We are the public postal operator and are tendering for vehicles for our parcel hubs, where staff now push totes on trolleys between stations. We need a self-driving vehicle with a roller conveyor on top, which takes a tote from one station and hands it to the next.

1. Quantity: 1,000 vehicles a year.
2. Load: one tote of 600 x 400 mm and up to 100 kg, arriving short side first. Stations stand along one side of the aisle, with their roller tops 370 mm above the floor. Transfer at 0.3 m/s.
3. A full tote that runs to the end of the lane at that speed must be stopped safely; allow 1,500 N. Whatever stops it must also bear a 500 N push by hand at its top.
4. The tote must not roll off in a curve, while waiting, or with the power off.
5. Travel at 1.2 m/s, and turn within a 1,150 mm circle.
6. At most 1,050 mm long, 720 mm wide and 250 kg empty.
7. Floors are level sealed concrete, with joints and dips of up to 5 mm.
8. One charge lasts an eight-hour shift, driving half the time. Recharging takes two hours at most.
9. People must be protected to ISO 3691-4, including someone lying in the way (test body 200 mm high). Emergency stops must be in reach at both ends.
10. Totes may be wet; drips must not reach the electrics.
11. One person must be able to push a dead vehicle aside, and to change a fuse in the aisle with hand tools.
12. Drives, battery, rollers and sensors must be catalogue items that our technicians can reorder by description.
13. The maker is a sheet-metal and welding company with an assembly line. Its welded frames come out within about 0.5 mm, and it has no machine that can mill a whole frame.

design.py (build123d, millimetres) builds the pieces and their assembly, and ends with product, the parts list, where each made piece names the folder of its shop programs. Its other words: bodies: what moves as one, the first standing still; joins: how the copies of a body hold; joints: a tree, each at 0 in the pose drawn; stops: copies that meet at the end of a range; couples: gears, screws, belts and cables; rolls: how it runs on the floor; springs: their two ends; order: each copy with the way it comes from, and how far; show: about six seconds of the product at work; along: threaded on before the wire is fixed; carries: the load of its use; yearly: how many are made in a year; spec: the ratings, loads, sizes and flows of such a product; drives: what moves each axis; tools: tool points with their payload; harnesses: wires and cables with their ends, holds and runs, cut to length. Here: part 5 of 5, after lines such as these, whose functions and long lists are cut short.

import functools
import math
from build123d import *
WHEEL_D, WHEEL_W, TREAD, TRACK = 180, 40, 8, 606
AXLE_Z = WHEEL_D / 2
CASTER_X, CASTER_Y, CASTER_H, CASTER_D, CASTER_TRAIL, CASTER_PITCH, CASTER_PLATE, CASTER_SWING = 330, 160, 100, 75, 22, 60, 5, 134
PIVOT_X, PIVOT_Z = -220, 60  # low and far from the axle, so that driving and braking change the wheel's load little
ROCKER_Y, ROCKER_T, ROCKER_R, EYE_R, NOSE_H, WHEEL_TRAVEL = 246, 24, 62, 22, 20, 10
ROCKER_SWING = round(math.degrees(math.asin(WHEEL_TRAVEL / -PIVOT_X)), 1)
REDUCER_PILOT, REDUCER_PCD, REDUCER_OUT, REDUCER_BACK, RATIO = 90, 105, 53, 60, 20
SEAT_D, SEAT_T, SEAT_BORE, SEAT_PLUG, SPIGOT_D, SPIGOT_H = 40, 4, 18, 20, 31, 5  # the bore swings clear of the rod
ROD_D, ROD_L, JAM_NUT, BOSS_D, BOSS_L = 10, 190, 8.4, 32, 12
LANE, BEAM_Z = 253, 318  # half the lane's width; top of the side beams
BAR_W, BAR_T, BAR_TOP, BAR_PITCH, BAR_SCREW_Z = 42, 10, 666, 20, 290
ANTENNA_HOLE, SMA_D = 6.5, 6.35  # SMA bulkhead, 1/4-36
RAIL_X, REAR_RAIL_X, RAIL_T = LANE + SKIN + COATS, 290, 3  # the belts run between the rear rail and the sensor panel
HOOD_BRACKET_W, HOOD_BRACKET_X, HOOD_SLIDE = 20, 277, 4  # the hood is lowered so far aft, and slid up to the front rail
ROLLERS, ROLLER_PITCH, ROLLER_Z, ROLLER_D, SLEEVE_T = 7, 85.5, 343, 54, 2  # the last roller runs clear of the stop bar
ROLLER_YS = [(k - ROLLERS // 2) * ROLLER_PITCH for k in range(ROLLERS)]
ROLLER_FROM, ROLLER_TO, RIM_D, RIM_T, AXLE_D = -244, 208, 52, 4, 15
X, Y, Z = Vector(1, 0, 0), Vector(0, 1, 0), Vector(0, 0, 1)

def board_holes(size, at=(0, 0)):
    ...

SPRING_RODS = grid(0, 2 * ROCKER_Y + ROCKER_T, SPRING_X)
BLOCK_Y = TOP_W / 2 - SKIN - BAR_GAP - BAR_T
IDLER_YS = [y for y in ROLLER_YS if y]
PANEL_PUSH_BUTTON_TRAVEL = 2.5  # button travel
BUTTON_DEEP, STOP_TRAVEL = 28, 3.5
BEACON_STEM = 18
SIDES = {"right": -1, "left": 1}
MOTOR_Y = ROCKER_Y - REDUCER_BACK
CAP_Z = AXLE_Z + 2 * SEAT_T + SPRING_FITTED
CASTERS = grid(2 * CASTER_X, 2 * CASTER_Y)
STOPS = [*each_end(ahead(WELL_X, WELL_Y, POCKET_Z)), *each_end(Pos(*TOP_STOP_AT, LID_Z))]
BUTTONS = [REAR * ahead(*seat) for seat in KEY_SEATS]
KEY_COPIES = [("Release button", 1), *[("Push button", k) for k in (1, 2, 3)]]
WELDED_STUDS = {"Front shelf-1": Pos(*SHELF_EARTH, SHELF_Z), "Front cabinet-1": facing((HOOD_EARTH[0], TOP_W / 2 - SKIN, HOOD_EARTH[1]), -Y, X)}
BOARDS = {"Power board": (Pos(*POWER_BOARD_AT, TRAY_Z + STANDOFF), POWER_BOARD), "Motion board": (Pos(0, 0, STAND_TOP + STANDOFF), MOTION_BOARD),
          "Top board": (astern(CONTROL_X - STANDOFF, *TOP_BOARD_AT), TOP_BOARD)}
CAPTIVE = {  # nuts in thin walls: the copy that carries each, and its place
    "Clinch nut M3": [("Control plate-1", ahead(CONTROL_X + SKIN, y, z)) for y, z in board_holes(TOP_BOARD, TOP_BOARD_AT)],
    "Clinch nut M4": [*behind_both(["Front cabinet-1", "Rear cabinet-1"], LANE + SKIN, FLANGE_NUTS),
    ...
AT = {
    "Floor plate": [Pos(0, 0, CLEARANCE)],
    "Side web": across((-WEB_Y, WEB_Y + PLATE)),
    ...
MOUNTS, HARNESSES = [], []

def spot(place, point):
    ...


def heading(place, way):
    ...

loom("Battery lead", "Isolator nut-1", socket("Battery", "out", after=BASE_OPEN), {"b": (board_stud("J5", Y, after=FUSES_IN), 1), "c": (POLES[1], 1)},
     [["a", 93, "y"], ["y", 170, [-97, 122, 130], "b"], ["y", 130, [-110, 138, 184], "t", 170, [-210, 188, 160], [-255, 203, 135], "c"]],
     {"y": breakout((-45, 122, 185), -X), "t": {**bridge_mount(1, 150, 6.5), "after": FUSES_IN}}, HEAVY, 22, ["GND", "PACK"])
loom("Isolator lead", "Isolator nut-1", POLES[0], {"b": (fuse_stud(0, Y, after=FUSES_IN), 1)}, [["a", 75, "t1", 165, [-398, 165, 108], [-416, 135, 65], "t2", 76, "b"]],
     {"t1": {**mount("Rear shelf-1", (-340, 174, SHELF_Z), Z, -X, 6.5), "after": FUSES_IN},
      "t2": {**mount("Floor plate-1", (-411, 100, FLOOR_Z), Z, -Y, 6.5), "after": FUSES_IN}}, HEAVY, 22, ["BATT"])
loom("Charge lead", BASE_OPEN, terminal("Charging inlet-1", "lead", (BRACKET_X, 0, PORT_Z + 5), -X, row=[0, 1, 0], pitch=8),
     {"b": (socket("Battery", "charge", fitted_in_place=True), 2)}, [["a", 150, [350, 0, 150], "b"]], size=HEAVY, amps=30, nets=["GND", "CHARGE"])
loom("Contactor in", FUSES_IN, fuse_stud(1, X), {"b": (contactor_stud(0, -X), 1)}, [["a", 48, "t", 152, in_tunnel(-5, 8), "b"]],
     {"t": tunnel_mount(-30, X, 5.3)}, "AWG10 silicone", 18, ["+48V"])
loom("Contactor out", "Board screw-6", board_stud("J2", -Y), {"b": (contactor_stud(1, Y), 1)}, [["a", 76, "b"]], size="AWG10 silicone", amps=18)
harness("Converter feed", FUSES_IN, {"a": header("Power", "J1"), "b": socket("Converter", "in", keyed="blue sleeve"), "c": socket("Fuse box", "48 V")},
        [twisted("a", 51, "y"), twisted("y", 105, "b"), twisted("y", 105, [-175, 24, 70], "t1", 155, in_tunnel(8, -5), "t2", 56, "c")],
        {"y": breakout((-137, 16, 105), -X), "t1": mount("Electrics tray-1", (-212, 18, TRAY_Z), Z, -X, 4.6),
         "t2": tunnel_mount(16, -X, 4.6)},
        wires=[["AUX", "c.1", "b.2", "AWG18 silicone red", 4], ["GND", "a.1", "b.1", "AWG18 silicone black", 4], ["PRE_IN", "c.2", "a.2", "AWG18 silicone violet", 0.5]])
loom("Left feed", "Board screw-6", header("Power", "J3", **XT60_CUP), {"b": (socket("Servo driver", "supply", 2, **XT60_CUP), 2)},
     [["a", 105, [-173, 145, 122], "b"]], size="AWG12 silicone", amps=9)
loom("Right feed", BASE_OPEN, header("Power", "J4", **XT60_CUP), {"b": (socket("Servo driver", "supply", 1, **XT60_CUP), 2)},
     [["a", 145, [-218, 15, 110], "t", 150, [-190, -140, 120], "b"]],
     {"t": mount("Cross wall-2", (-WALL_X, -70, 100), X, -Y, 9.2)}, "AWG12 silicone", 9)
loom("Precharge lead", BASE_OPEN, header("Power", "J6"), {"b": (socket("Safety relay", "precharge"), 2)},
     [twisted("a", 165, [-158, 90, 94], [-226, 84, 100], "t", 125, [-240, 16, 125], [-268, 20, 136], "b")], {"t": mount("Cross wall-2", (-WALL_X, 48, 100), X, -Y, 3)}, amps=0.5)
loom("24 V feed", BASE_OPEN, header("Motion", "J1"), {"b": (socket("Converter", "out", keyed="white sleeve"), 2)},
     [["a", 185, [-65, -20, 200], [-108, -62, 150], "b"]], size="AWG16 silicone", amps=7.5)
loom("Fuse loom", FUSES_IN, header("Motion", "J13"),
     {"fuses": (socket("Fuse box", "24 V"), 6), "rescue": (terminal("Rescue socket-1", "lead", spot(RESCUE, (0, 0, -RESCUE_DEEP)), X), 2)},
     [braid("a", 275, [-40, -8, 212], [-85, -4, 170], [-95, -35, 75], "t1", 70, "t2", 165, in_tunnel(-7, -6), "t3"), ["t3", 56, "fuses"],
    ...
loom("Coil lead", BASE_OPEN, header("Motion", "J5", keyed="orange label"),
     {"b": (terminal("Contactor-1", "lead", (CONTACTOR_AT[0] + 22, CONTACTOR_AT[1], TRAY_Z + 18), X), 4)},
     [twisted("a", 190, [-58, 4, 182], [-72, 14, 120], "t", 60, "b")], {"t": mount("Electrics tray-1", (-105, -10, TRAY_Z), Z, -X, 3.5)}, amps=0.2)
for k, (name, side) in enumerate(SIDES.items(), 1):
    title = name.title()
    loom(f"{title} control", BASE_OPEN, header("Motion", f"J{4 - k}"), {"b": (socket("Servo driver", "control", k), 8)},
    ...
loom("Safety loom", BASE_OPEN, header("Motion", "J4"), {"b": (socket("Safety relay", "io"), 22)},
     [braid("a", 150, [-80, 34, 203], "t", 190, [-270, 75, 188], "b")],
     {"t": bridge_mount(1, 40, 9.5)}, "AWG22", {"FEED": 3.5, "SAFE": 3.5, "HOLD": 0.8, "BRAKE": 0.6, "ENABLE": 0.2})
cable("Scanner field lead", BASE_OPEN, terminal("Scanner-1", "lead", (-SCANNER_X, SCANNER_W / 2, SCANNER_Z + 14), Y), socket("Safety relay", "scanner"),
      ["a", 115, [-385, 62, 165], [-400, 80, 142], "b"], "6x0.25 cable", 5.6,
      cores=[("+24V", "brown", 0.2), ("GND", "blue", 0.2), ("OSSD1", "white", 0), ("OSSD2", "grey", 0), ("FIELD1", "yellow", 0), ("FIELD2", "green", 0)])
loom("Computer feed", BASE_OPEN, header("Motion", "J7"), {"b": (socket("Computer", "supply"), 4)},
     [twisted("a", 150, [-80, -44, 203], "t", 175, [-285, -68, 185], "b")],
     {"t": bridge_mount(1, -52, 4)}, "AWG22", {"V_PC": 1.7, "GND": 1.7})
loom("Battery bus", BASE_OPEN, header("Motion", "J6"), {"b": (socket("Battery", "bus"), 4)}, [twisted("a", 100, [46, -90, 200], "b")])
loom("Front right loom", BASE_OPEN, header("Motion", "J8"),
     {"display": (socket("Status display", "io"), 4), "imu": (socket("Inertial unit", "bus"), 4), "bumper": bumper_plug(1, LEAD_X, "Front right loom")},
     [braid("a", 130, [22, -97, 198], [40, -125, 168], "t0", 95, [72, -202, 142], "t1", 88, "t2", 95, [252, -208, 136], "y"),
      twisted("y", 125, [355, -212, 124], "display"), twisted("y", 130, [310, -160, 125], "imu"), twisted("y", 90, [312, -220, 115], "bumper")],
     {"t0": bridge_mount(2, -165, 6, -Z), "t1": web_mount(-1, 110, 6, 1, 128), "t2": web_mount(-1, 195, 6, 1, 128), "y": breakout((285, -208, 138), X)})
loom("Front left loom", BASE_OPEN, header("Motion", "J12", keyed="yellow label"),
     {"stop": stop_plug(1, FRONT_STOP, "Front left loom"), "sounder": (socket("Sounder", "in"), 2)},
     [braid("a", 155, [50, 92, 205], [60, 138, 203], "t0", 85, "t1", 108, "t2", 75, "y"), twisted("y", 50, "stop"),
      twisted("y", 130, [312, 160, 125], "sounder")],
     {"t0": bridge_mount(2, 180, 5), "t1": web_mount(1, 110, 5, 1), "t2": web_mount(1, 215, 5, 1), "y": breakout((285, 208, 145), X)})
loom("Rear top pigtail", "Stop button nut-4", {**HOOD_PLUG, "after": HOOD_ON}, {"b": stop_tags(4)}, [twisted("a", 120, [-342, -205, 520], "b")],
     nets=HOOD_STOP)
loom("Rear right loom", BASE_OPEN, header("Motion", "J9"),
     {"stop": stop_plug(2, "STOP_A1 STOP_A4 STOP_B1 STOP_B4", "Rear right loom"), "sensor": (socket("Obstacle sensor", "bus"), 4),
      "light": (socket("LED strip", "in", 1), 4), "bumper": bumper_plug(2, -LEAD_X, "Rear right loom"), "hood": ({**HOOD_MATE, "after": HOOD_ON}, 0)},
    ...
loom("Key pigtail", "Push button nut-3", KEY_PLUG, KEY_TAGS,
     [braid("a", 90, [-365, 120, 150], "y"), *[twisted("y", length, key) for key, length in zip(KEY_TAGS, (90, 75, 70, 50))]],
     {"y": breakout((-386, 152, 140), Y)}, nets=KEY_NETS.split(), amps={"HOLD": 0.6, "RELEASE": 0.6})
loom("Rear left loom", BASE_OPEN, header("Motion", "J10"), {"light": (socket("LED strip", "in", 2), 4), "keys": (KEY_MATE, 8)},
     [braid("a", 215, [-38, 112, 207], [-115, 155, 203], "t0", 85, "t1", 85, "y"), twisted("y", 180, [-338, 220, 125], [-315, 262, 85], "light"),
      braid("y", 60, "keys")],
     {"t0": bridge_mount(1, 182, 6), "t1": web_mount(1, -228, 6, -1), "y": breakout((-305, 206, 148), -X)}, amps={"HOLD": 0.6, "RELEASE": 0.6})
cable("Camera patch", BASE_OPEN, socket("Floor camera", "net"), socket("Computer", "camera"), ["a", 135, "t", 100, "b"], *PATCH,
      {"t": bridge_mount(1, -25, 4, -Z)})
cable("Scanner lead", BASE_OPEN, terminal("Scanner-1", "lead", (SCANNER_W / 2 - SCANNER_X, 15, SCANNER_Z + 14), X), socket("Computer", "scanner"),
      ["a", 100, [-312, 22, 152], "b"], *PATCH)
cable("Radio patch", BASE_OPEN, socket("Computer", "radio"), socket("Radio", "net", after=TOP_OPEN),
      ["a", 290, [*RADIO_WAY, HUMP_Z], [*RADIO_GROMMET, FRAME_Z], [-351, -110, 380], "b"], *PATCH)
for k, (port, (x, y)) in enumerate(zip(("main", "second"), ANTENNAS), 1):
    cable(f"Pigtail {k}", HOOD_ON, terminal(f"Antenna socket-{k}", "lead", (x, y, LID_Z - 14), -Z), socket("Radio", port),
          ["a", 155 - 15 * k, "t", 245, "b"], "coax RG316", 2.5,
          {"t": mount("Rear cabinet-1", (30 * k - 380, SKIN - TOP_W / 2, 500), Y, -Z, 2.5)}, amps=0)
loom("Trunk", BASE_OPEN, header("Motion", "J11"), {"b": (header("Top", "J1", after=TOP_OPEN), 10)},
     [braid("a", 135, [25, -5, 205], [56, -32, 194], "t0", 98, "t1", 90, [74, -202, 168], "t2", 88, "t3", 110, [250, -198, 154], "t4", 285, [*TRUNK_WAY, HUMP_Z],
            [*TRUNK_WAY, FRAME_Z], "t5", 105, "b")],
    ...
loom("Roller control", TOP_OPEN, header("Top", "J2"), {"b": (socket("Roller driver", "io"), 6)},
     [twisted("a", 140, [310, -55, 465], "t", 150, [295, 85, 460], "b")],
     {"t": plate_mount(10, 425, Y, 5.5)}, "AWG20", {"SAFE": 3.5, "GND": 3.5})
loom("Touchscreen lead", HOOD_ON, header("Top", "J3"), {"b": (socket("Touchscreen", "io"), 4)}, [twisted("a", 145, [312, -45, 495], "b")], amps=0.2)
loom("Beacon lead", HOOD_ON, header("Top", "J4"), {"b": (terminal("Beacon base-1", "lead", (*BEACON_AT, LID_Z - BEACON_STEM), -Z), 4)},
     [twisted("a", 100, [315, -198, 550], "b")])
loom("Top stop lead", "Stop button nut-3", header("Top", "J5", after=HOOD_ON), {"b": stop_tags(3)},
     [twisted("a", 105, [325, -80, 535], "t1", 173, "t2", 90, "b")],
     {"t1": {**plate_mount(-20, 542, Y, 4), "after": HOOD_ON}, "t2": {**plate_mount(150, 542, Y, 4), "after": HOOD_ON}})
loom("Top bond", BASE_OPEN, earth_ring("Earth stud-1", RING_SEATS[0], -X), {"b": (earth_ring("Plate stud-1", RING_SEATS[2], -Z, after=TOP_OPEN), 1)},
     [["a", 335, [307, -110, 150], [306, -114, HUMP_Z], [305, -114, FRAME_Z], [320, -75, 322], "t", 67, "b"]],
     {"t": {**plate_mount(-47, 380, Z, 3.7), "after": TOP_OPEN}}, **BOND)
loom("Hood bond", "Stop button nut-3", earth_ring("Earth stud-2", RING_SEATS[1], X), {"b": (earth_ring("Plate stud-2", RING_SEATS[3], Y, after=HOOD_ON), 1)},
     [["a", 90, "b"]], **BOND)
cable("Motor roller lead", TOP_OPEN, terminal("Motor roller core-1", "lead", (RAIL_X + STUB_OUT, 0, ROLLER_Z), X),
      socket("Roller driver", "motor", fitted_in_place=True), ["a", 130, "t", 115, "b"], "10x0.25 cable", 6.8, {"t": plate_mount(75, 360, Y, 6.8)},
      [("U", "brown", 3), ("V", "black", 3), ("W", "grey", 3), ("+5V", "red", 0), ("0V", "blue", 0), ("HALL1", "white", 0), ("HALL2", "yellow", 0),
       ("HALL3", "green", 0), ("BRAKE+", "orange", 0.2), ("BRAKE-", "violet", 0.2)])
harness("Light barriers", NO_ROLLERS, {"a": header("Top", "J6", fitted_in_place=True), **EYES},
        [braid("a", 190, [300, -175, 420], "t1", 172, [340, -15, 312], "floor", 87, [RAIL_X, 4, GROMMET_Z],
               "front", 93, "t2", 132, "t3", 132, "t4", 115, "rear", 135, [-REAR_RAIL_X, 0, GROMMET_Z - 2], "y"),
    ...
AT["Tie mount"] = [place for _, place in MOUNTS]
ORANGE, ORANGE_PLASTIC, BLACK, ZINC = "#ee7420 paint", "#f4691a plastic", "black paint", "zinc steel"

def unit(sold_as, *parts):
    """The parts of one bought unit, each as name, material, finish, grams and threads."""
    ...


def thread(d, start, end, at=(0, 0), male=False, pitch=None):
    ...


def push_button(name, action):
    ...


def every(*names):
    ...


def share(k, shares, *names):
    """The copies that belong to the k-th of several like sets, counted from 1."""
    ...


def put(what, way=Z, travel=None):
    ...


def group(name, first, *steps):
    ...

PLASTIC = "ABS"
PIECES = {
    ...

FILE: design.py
    **unit("charging inlet 60 V 40 A with floating contacts and leads", ("Charging inlet", "pa6", "black plastic", 130),
           ("Charging contact", "copper", "copper", 5)),
    **unit("bumper tape switch, 10 wide, 8k2, 24 V", ("Tape switch", "rubber", "yellow rubber", 60)),
    **unit("LED strip RGB 24 V 3 W in silicone, self-adhesive", ("LED strip", "silicone", "white plastic", 12)),
    **unit("display module 4.3 inch, 24 V 2 W, RS-485", ("Status display", PLASTIC, "black plastic", 90), ("Display glass", "glass", "#a9bcf5 plastic", 25)),
    **unit("touchscreen panel 4.3 inch, 24 V 4 W, RS-485",
           ("Touchscreen", PLASTIC, "#3c4048 plastic", 270), ("Touchscreen glass", "glass", "#b4b8be plastic", 25)),
    **unit("panel mounting clip with M4 screw", ("Touchscreen clamp", "steel", ZINC, 10)),
    **unit("self-adhesive cable tie mount 19 x 19", ("Tie mount", "pa6", "black plastic", 0.8)),
    **unit("emergency stop button 16 mm, 34 mm head, twist release, 2 NC",
           ("Stop button", "pa6", "chrome", 14, thread(16, 0, -10, male=True, pitch=1)), ("Stop button head", "pa6", "#c0181e plastic", 8),
           ("Stop button nut", "brass", "nickel", 3, thread(16, 0, 3, pitch=1))),
    **push_button("Push button", "momentary"),
    **push_button("Release button", "latching"),
    **unit("LED dome beacon 55, three colours, 24 V 2 W, M22",
           ("Beacon base", "PC", "#12382a plastic", 50, thread(22, 0, -BEACON_STEM, male=True, pitch=1.5)), ("Beacon dome", "PC", "#8dffb4 plastic", 25),
           ("Beacon nut", "brass", "nickel", 9, thread(22, 0, 4, pitch=1.5))),
    **unit("SMA bulkhead socket with pigtail",
           ("Antenna socket", "brass", "gold", 6, thread(SMA_D, 0, -14, male=True, pitch=0.7), thread(SMA_D, 8, 12, male=True, pitch=0.7)),
           ("Antenna nut", "brass", "gold", 0.4, thread(SMA_D, 0, 1.8, pitch=0.7))),
    **unit("Wi-Fi whip antenna 113, SMA", ("Whip antenna", "TPE", "black plastic", 12, thread(SMA_D, 0, 5, pitch=0.7))),
    **unit("Wi-Fi stub antenna 14, SMA", ("Stub antenna", "TPE", "black plastic", 3, thread(SMA_D, 0, 5, pitch=0.7))),
    **unit("photoelectric sensor, retro-reflective, 24 V PNP", ("Photo sensor", "PBT", "#4aa3d0 plastic", 25),
           ("Photo sensor lens", "acrylic", "#d0202a plastic", 1)),
    **unit("prism reflector 38 x 30", ("Reflector", "acrylic", "white plastic", 4)),
}
for name in ("Circlip", "Rail grommet", "Floor grommet", "Wall grommet"):
    PIECES[name]["flexible"] = True
PIECES["Rivet nut"]["set"] = PIECES["Rail rivet"]["set"] = True
PIECES["Rod boss"]["threads"] = [thread(ROD_D, BOSS_L, 0)]

MOTOR_PARTS = ("Motor stator", "Motor winding", "Motor brake", "Motor encoder")
REDUCER_PARTS = ("Reducer case", "Reducer bearing", "Reducer seal")
ROLLER_PARTS = ("Roller tube", "Roller sleeve", "Roller head", "Roller cap")
IDLERS = range(1, len(IDLER_YS) + 1)
DRIVES = [(k, name, side) for k, (name, side) in enumerate(SIDES.items(), 1)]
ROLLER_NAMES = [f"roller {IDLER_YS.index(y) + 1}" if y else "motor roller" for y in ROLLER_YS]
PULLEYS = [f"Roller head-{IDLER_YS.index(y) + 1}" if y else "Motor roller drum-1" for y in ROLLER_YS]


def hinge(name, carrier, at, axis, **more):
    return {"name": name, "type": "hinge", "on": carrier, "moves": name, "at": list(at), "axis": list(axis), **more}


BODIES, JOINTS, COUPLES, END_STOPS, SPRINGS = {"frame": ["Floor plate-1"]}, [], [], [], []
for k, name, side in DRIVES:
    rocker, wheel, rotor = (f"{name} {link}" for link in ("rocker", "wheel", "rotor"))
    BODIES[rocker] = share(k, 2, "Rocker", "Pivot bush", "Spring seat", *REDUCER_PARTS, "Reducer screw", *MOTOR_PARTS, "Motor screw")
    BODIES[wheel] = share(k, 2, "Reducer carrier", "Wheel hub", "Tyre", "Wheel screw", "Wheel pin", "Wheel cover", "Wheel marker", "Cover screw")
    BODIES[rotor] = share(k, 2, "Motor rotor", "Reducer sun")
    JOINTS += [hinge(rocker, "frame", (PIVOT_X, side * (ROCKER_Y + ROCKER_T / 2), PIVOT_Z), -Y, range=[-ROCKER_SWING, ROCKER_SWING]),
               hinge(wheel, rocker, (0, side * TRACK / 2, AXLE_Z), Y), hinge(rotor, rocker, (0, side * MOTOR_Y, AXLE_Z), Y)]
    COUPLES.append({"follows": rotor, "drive": wheel, "ratio": RATIO, "between": [f"Reducer sun-{k}", f"Reducer carrier-{k}"], "unit": True})
    END_STOPS += [{"joint": rocker, "at": ROCKER_SWING, "between": [f"Spring seat-{k}", f"Bump stop-{k}"]},
                  {"joint": rocker, "at": -ROCKER_SWING, "between": [f"Rocker-{k}", f"Droop pad-{k}"]}]
    SPRINGS.append({"copy": f"Suspension spring-{k}", "from": [rocker, [*SPRING_RODS[k - 1], AXLE_Z + SEAT_T]],
                    "to": ["frame", [*SPRING_RODS[k - 1], CAP_Z - SEAT_T]]})
for k, (x, y) in enumerate(CASTERS, 1):
    BODIES[f"caster swivel {k}"], BODIES[f"caster wheel {k}"] = [f"Caster fork-{k}"], [f"Caster wheels-{k}"]
    JOINTS += [hinge(f"caster swivel {k}", "frame", (x, y, CASTER_H - 10), Z),
               hinge(f"caster wheel {k}", f"caster swivel {k}", (x + CASTER_TRAIL, y, CASTER_D / 2), Y)]
for k in IDLERS:
    BODIES[f"roller {k}"] = share(k, len(IDLERS), *ROLLER_PARTS)
BODIES["motor roller"] = every("Motor roller drum", "Motor roller sleeve")
JOINTS += [hinge(name, "frame", (0, y, ROLLER_Z), X) for name, y in zip(ROLLER_NAMES, ROLLER_YS)]
# a stop button latches inside and is twisted to let go; only its stroke is a joint
KEY_HEADS = [f"{name} key-{k}" for name, k in KEY_COPIES]
for name, heads, places, travel in (("stop", every("Stop button head"), STOPS, STOP_TRAVEL), ("key", KEY_HEADS, BUTTONS, PANEL_PUSH_BUTTON_TRAVEL)):
    for k, (head, place) in enumerate(zip(heads, places), 1):
        BODIES[f"{name} {k}"] = [head]
        JOINTS.append({**hinge(f"{name} {k}", "frame", spot(place, (0, 0, 2)), heading(place, -Z)), "type": "slide", "range": [0, travel]})
for step in range(ROLLERS // 2):
    for way in (-1, 1):
        inner = ROLLERS // 2 + way * step
        COUPLES.append({"follows": ROLLER_NAMES[inner + way], "drive": ROLLER_NAMES[inner], "between": [PULLEYS[inner + way], PULLEYS[inner]],
                        "belt": f"Belt-{max(inner, inner + way)}"})

JOINS = [
    # chassis and subframe: MAG stitch welds
    *[[copy, "Floor plate-1", "weld"] for copy in every("Side web", "Cross wall", "Shelf rib", "Pivot lug", "Arch lug", "Fascia lug", "Tall lug", "Skirt",
            "Cover post", "Strap post", "Rod boss")],
    *[[web, wall, "weld"] for web in every("Side web") for wall in every("Cross wall")],
    *[[lug, "Cross wall-2", "weld"] for lug in every("Pivot lug")],
    *[[name, copy, "weld"] for k, name in enumerate(every("Front shelf", "Rear shelf"), 1) for copy in share(k, 2, "Cross wall", "Shelf rib")],
    *[[cross, long, "weld"] for cross in every("Cross tube") for long in every("Long tube")],
    ["Stop block-1", "Long tube-1", "weld"], ["Cable duct-1", "Cross tube-2", "weld"], ["Cable duct-1", "Cross tube-3", "weld"],
    ["Left sill-1", "Long tube-2", "weld"], *[[copy, "Long tube-1", "weld"] for copy in every("Right sill")],
    # hood: TIG welds, ground flush
    *[[beam, shell, "weld"] for beam in every("Right beam", "Left beam") for shell in every("Front cabinet", "Rear cabinet")],
    ["Front lid-1", "Front cabinet-1", "weld"], ["Rear lid-1", "Rear cabinet-1", "weld"],
    *[[dowel, "Adapter plate-1", "press"] for dowel in every("Dowel")],  # m6 in H7, with retaining compound
    *[[copy, carrier, "stake" if name == "Rivet nut" else "press"] for name, nuts in CAPTIVE.items() for copy, (carrier, _) in zip(every(name), nuts)],
    *[[pad, "Battery strap-1", "glue"] for pad in every("Battery pad")],
    *[[stud, carrier, "weld"] for stud, carrier in zip(every("Earth stud"), WELDED_STUDS)],
    *[[stud, "Control plate-1", "press"] for stud in every("Plate stud")],
    *[[insert, cover, "press"] for k, cover in enumerate(every("Front deck", "Rear deck"), 1) for insert in share(k, 2, "Lid insert")],  # set hot
    *[[reflector, "Guard panel-1", "glue"] for reflector in every("Reflector")],
    ["Touchscreen glass-1", "Touchscreen-1", "glue"],
    ["Beacon dome-1", "Beacon base-1", "glue"],
    ["Isolator knob-1", "Isolator-1", "press"],
    *[[clip, "Touchscreen-1", "clamp"] for clip in every("Touchscreen clamp")],
    *[[copy, carrier, "glue"] for copy, (carrier, _) in zip(every("Tie mount"), MOUNTS)],
]
for k in (1, 2):
    JOINS += [[copy, f"Rocker-{k}", "press"] for copy in share(k, 2, "Pivot bush", "Spring seat")]
    JOINS += [[f"{a}-{k}", f"{b}-{k}", how] for a, b, how in (
        ("Tyre", "Wheel hub", "overmould"), ("Wheel marker", "Wheel cover", "glue"), ("Bump stop", "Spring cap", "glue"), ("Droop pad", "Rod boss", "glue"),
        ("Wheel pin", "Wheel hub", "press"), ("Tape switch", "Bumper rail", "glue"), ("Bumper", "Bumper rail", "snap"), ("Bumper", "Skirt", "glue"),
        ("LED strip", "Light lens", "glue"))]
    JOINS += [[rivet, f"{name}-{k}", "stake"] for rivet in share(k, 2, "Rail rivet") for name in ("Bumper rail", "Skirt")]
    JOINS.append([f"Reducer sun-{k}", f"Motor rotor-{k}", "press"])  # the keyed shaft slides into the reducer's clamping hub
    JOINS.append([f"Light lens-{k}", "Rear shell-1", "glue"])


def drive_steps(k, name, side):
    """One drive is built on the bench, lowered in over its rod, pinned and sprung."""
    out = Y * side

    def of(*names):
        return share(k, 2, *names)
    return [
        group(f"{name} gearmotor", of(*REDUCER_PARTS, "Reducer carrier", "Reducer sun"), put(of(*MOTOR_PARTS, "Motor rotor"), -out),
              put(of("Motor screw"), -out, 160)),
        group(f"{name} tyred hub", of("Wheel hub"), {"put": of("Tyre"), "in_place": "poured"}, put(of("Wheel pin"), -out)),  # injected over the primed hub
        group(f"{name} drive", of("Rocker"), put(of("Pivot bush")[0], -out), put(of("Pivot bush")[1], out), put(of("Spring seat")),
              put(f"@{name} gearmotor", -out, 90), put(of("Reducer screw"), out), put(f"@{name} tyred hub", out), put(of("Wheel screw"), out),
              put(of("Wheel cover"), out), put(of("Wheel marker"), out), put(of("Cover screw"), out)),
        put(of("Spring rod")), put(of("Jam nut"), Z, 180), put(of("Droop pad"), Z, 180), put(f"@{name} drive", Z, 260),
        put(of("Pivot spacer"), Z, 140), put(of("Pivot shim")[0], Z, 140), put(of("Pivot pin"), -out, 90), put(of("Pivot shim")[1], out, 15),
        put(of("Circlip"), out, 15),
        group(f"{name} cap", of("Spring cap"), put(of("Bump stop"), -Z)), put(of("Suspension spring"), Z, 120), put(f"@{name} cap", Z, 100),
        put(of("Preload nut")),
    ]


def roller_steps(k, y):
    """With the next belt hung on its head, a roller goes through the last belt into the rear rail, and its front end is lowered into its slot."""
    parts = share(IDLER_YS.index(y) + 1, len(IDLERS), *ROLLER_PARTS, "Roller axle") if y else ["Motor roller core-1", *BODIES["motor roller"]]
    tilt = {"at": [-REAR_RAIL_X - RAIL_T, y, ROLLER_Z - AXLE_D / 2], "axis": [0, -1, 0], "angle": 2.5}
    return [group(f"roller set {k}", parts, *[put(belt, -X) for belt in every("Belt")[k - 1:k]]),
            {"put": [f"@roller set {k}"], "turn": tilt, "path": [[38, 0, 1.5], [0, 0, 150]]}]


def bracket_steps(k, side):
    """A bracket and its screw go in through the rear cabinet's opening."""
    name, out = f"hood bracket {k}", [[0, -60 * side, 0], [100, 0, 0]]
    return [group(name, f"Hood bracket-{k}", *nut_steps(f"Hood bracket-{k}")), {"put": [f"@{name}"], "path": [[-3, 0, 0], [0, 0, 100], *out]},
            {"put": [f"Hood bracket screw-{k}"], "path": [[0, 0, 40], *out]}]


def board_steps(board, way=Z):
    owners = [name for name, (_, size) in BOARDS.items() for _ in board_holes(size)]
    posts, screws = ([copy for copy, owner in zip(every(kind), owners) if owner == board] for kind in ("Board standoff", "Board screw"))
    return [put(what, way, 30) for what in (posts, f"{board}-1", screws)]


def stop_steps(k, way):
    return [put([f"Stop button-{k}", f"Stop button head-{k}"], way), put(f"Stop button nut-{k}", -way, 40)]


def nut_steps(*carriers):
    """The captive nuts of these copies, side by side."""
    sides = {}
    for name, nuts in CAPTIVE.items():
        for copy, (carrier, place) in zip(every(name), nuts):
            if carrier in carriers:
                sides.setdefault(tuple(heading(place, Z)), []).append(copy)
    return [put(nuts, way, 15) for way, nuts in sides.items()]


def with_nuts(sheet, way=Z, travel=None):
    """A sheet gets its nuts under the press, and is then put in."""
    return [group(f"clinched {sheet.lower()}", sheet, *nut_steps(sheet)), put(f"@clinched {sheet.lower()}", way, travel)]


def mount_steps(*carriers):
    """The tie mounts on these pieces, or on these copies."""
    return [put(copy, heading(place, Z), 10) for copy, (carrier, place) in zip(every("Tie mount"), MOUNTS) if carrier.startswith(carriers)]


ORDER = [
    {"put": ["Floor plate-1"]},
    *[put(every(*names), Z, 160) for names in (["Cross wall"], ["Side web"], ["Shelf rib"], ["Front shelf", "Rear shelf"], ["Skirt"],
                                               ["Pivot lug", "Arch lug", "Fascia lug", "Tall lug", "Cover post", "Strap post", "Rod boss"])],
    put("Earth stud-1"), {"put": ["Drag strap-1"], "in_place": "threaded"}, put("Drag screw-1"),
    put("Bumper rail-1", X, 200), put("Bumper rail-2", -X, 200),
    *[put(copy, heading(place, Z), 15) for copy, place in zip(every("Rail rivet"), AT["Rail rivet"])],
    *[put(share(k, 4, "Caster mount", "Caster fork", "Caster wheels"), -Z, 120) for k in range(1, 5)], put(every("Caster screw"), -Z, 120),
    *[step for drive in DRIVES for step in drive_steps(*drive)],
    put(every("Riser post"), Z, 200), put(share(1, 2, "Riser screw"), -Z),
    put("Wall grommet-1", X, 20),
    group("tray", "Electrics tray-1", put(every("Servo driver", "Converter", "Contactor")), put(share(1, 2, "Unit screw")), *board_steps("Power board")),
    put("@tray", Z, 240), put(every("Tray screw")),
    group("stand", "Camera stand-1", put("Floor camera-1", -Z, 130), put(every("Camera screw")), *board_steps("Motion board")),
    put("@stand", Z, 240), put(every("Stand screw")),
    group("isolator", "Isolator plate-1", put("Isolator-1", -Z), put("Isolator nut-1")), put("@isolator", Z, 100),
    *[step for bar in every("Cable bridge") for step in (group(bar.lower(), bar, *mount_steps(bar)), put(f"@{bar.lower()}"))], put(every("Bridge screw")),
    *mount_steps("Floor plate", "Side web", "Cross wall", "Electrics tray"),
    *[{"put": step["put"], "path": [list(Vector(step["from"]) * 8), [-40, 0, 0], [0, 0, 160]]} for step in mount_steps("Rear shelf")],
    group("fuse bracket", "Fuse bracket-1", *nut_steps("Fuse bracket-1"), put("Rescue socket-1", -X), put("Rescue socket nut-1", X)),
    put("@fuse bracket", Z, 160), put(every("Fuse bracket screw")), put("Fuse box-1", -X), put(every("Fuse box screw"), -X),
    put(every("Computer", "Safety relay", "Inertial unit", "Sounder"), Z, 100), put(share(2, 2, "Unit screw")),
    *with_nuts("End bracket-1", Z, 100), *with_nuts("End bracket-2", Z, 100), put(every("Bracket screw")),
    put(every("Charging inlet", "Charging contact"), X), put(share(1, 2, "Port screw"), X), put("Obstacle sensor-1", -X), put(share(2, 2, "Port screw"), -X),
    put(every("Tall standoff", "Scanner standoff")), put("Scanner-1"), put(every("Scanner screw"), Z, 90),
    group("padded strap", "Battery strap-1", put(every("Battery pad"), -Z)),
    put("Battery tray-1", Z, 240), put(every("Battery tray screw")), put("Battery-1", Z, 240), put("@padded strap"), put(every("Strap screw")),
    *mount_steps("Computer"),
    put("Wheel arch-1", -Y), put(share(1, 2, "Arch screw"), -Y), put("Wheel arch-2", Y), put(share(2, 2, "Arch screw"), Y),
    put("Tape switch-1", X, 200), put("Bumper-1", X, 200), put("Tape switch-2", -X, 200), put("Bumper-2", -X, 200),

    group("lit shell", "Rear shell-1", put(every("Light lens"), -Z), put(every("LED strip"), -Z)),
    put("Front shell-1", Z, 220), put("@lit shell", Z, 220), put(every("Shell screw")),
    group("front fascia", "Fascia-1", *stop_steps(1, X)), put("@front fascia", X, 100), put(["Status display-1", "Display glass-1"], X),
    put(share(1, 2, "Fascia screw"), X),
    group("rear fascia", "Rear fascia-1", *stop_steps(2, -X),
          *[step for name, k in KEY_COPIES for step in (put([f"{name}-{k}", f"{name} key-{k}"], -X), put(f"{name} nut-{k}", X))]),
    put("@rear fascia", -X, 100), put(share(2, 2, "Fascia screw"), -X), put("Earth nut-1"),
    *[step for k, cover in enumerate(every("Front deck", "Rear deck"), 1)
      for step in (group(cover.lower(), cover, put(share(k, 2, "Lid insert"))), put(f"@{cover.lower()}", Z, 100))],
    put(every("Deck screw")), put("Scanner cover-1"), put(every("Scanner cover screw")), put("Isolator knob-1"),
    put("Adapter plate-1"), put(share(2, 2, "Riser screw")), put(every("Dowel")), put("Service lid-1"), put(every("Lid screw")),
    group("conveyor", "Long tube-1", put(every("Cross tube"), Y), put("Long tube-2", Y), put("Stop block-1", -Y), put("Cable duct-1"),
          put("Left sill-1", Y), put(every("Right sill"), -Y), *mount_steps("Cable duct"), *nut_steps(*every("Long tube", "Cross tube")),
          *with_nuts("Roller rail-1", -X, 90), *with_nuts("Drive rail-1", X, 90), *mount_steps("Roller rail", "Drive rail"), put(every("Rail screw"), Z, 120),
          put("Cabinet floor-1", X, 200), *with_nuts("Radio floor-1", (-0.8, 0, 0.6), 200), put("Rail grommet-1", X, 20), put("Rail grommet-2", -X, 20),
          put(every("Floor grommet"), -Z),
          group("control plate", "Control plate-1", *nut_steps("Control plate-1"), put(every("Plate stud"), X, 15), *mount_steps("Control plate")),
          put("@control plate", Z, 200), put(every("Floor screw")), *board_steps("Top board", -X),
          put("Roller driver-1", -X, 40), put(share(1, 2, "Top unit screw"), -X), put("Radio-1"), put(share(2, 2, "Top unit screw")),
          *[step for k, y in enumerate(ROLLER_YS, 1) for step in roller_steps(k, y)], put("Motor roller nut-1", X), put(every("Panel standoff"), X),
          *[put(share(k, 4, "Photo sensor", "Photo sensor lens")) for k in range(1, 5)], put(every("Sensor screw"))),
    put("@conveyor"), put(every("Top bolt"), Z, 150), put("Earth nut-3", -X),
    group("hood", "Front cabinet-1", *nut_steps("Front cabinet-1"), put("Earth stud-2", -Y), *with_nuts("Front lid-1"), put(every("Right beam", "Left beam"), -X),
          *with_nuts("Rear cabinet-1", -X), *with_nuts("Rear lid-1"),
          *[{"put": step["put"], "path": [[0, 60, 0], [0, 0, -300]]} for step in mount_steps("Rear cabinet")],
          put(["Touchscreen-1", "Touchscreen glass-1"], X),
          *[{"put": share(k, 2, "Touchscreen clamp"), "path": [[0, 0, up], [-220, 0, 0]]} for k, up in ((1, 10), (2, -10))],
          *stop_steps(3, Z), *stop_steps(4, Z), {"put": ["Earth nut-2"], "path": [[0, -60, 0], [0, 0, -320]]},
          put(["Beacon base-1", "Beacon dome-1"]), put("Beacon nut-1", -Z), put(every("Antenna socket")), put(every("Antenna nut"), -Z)),
    {"put": ["@hood"], "path": [[-HOOD_SLIDE, 0, 0], [0, 0, 400]]}, put(share(1, 2, "Hood screw"), -X),
    *[step for k, _, side in DRIVES for step in bracket_steps(k, side)], put(share(2, 2, "Hood screw"), X), put("Earth nut-4", -X, 200),
    put("Stop bar-1", Z, 130), put(every("Bar screw"), -Y),
    group("reflector panel", "Guard panel-1", put(every("Reflector"), X)), {"put": ["@reflector panel"], "path": [[-30, 0, 0], [0, 0, 300]]},
    put(share(1, 2, "Lower panel screw", "Panel rail screw"), -X), {"put": ["Sensor panel-1"], "path": [[0, 0, 82], [30, 0, 0], [0, 0, 300]]},
    put(share(2, 2, "Lower panel screw", "Panel rail screw") + every("Comb screw"), X),
    put("Upper panel-1", -X), put(share(1, 2, "Upper panel screw"), -X), put("Upper panel-2", X), put(share(2, 2, "Upper panel screw"), X),
    put(every("Whip antenna", "Stub antenna")),
]

product = {
    "name": "Roller conveyor top AMR",
    "yearly": 1000,
    "pieces": PIECES,
    "bodies": BODIES,
    "joins": JOINS,
    "joints": JOINTS,
    "stops": END_STOPS,
    "couples": COUPLES,
    "springs": SPRINGS,
    # wheels: 1.27 N m x 20 x 0.95, and 1.2 m/s; rollers: 0.3 m/s. The roller's brake holds 185 N; curves are driven at 0.5 m/s2 sideways at most
    "drives": [*[{"joint": f"{name} wheel", "by": [f"Motor stator-{k}", f"Motor rotor-{k}"], "rated": 24, "peak": 50, "speed": 765, "brake": True}
                 for k, name, _ in DRIVES],
               {"joint": "motor roller", "by": ["Motor roller core-1", "Motor roller drum-1"], "rated": 2.5, "peak": 5, "speed": 640, "brake": True}],
    "tools": [{"on": "Roller rail-1", "at": [0, 0, ROLLER_Z + ROLLER_D / 2], "payload_kg": 100}],
    "carries": [{"on": every("Roller sleeve", "Motor roller sleeve"), "newtons": 1000}],
    "rolls": {"along": [-1, 0, 0], "wheels": [*[[f"{name} wheel", f"Tyre-{k}"] for k, name, _ in DRIVES],
                                             *[[f"caster wheel {k}", f"Caster wheels-{k}"] for k in range(1, 5)]]},
    "order": ORDER,
    "harnesses": HARNESSES,
    "show": [{"move": {"roll": 400}, "seconds": 1.5}, {"light": True, "seconds": 0.3}, {"move": {"motor roller": 900}, "seconds": 1.5, "steady": True},
             {"move": {"roll": 800}, "seconds": 1.5}, {"move": {"motor roller": 0}, "seconds": 1.5, "steady": True}],
    "spec": {"size": [940, 650, 741], "grams": 215000, "volts": 48, "run_hours": 8,
             # a full tote that meets the stop bar at 0.3 m/s; a person who pushes the robot by the bar's top, or leans on the sensor panel between its standoffs
             "loads": [{"on": "Stop bar-1", "newtons": 1500, "way": [0, -1, 0], "at": [0, -BLOCK_Y, 400]},
                       *[{"on": "Stop bar-1", "newtons": 500, "way": list(way), "at": [0, -BLOCK_Y, BAR_TOP - 16]} for way in (X, Y)],
                       {"on": "Sensor panel-1", "newtons": 150, "way": [-1, 0, 0], "at": [-LANE, 129, 400]}]},
}
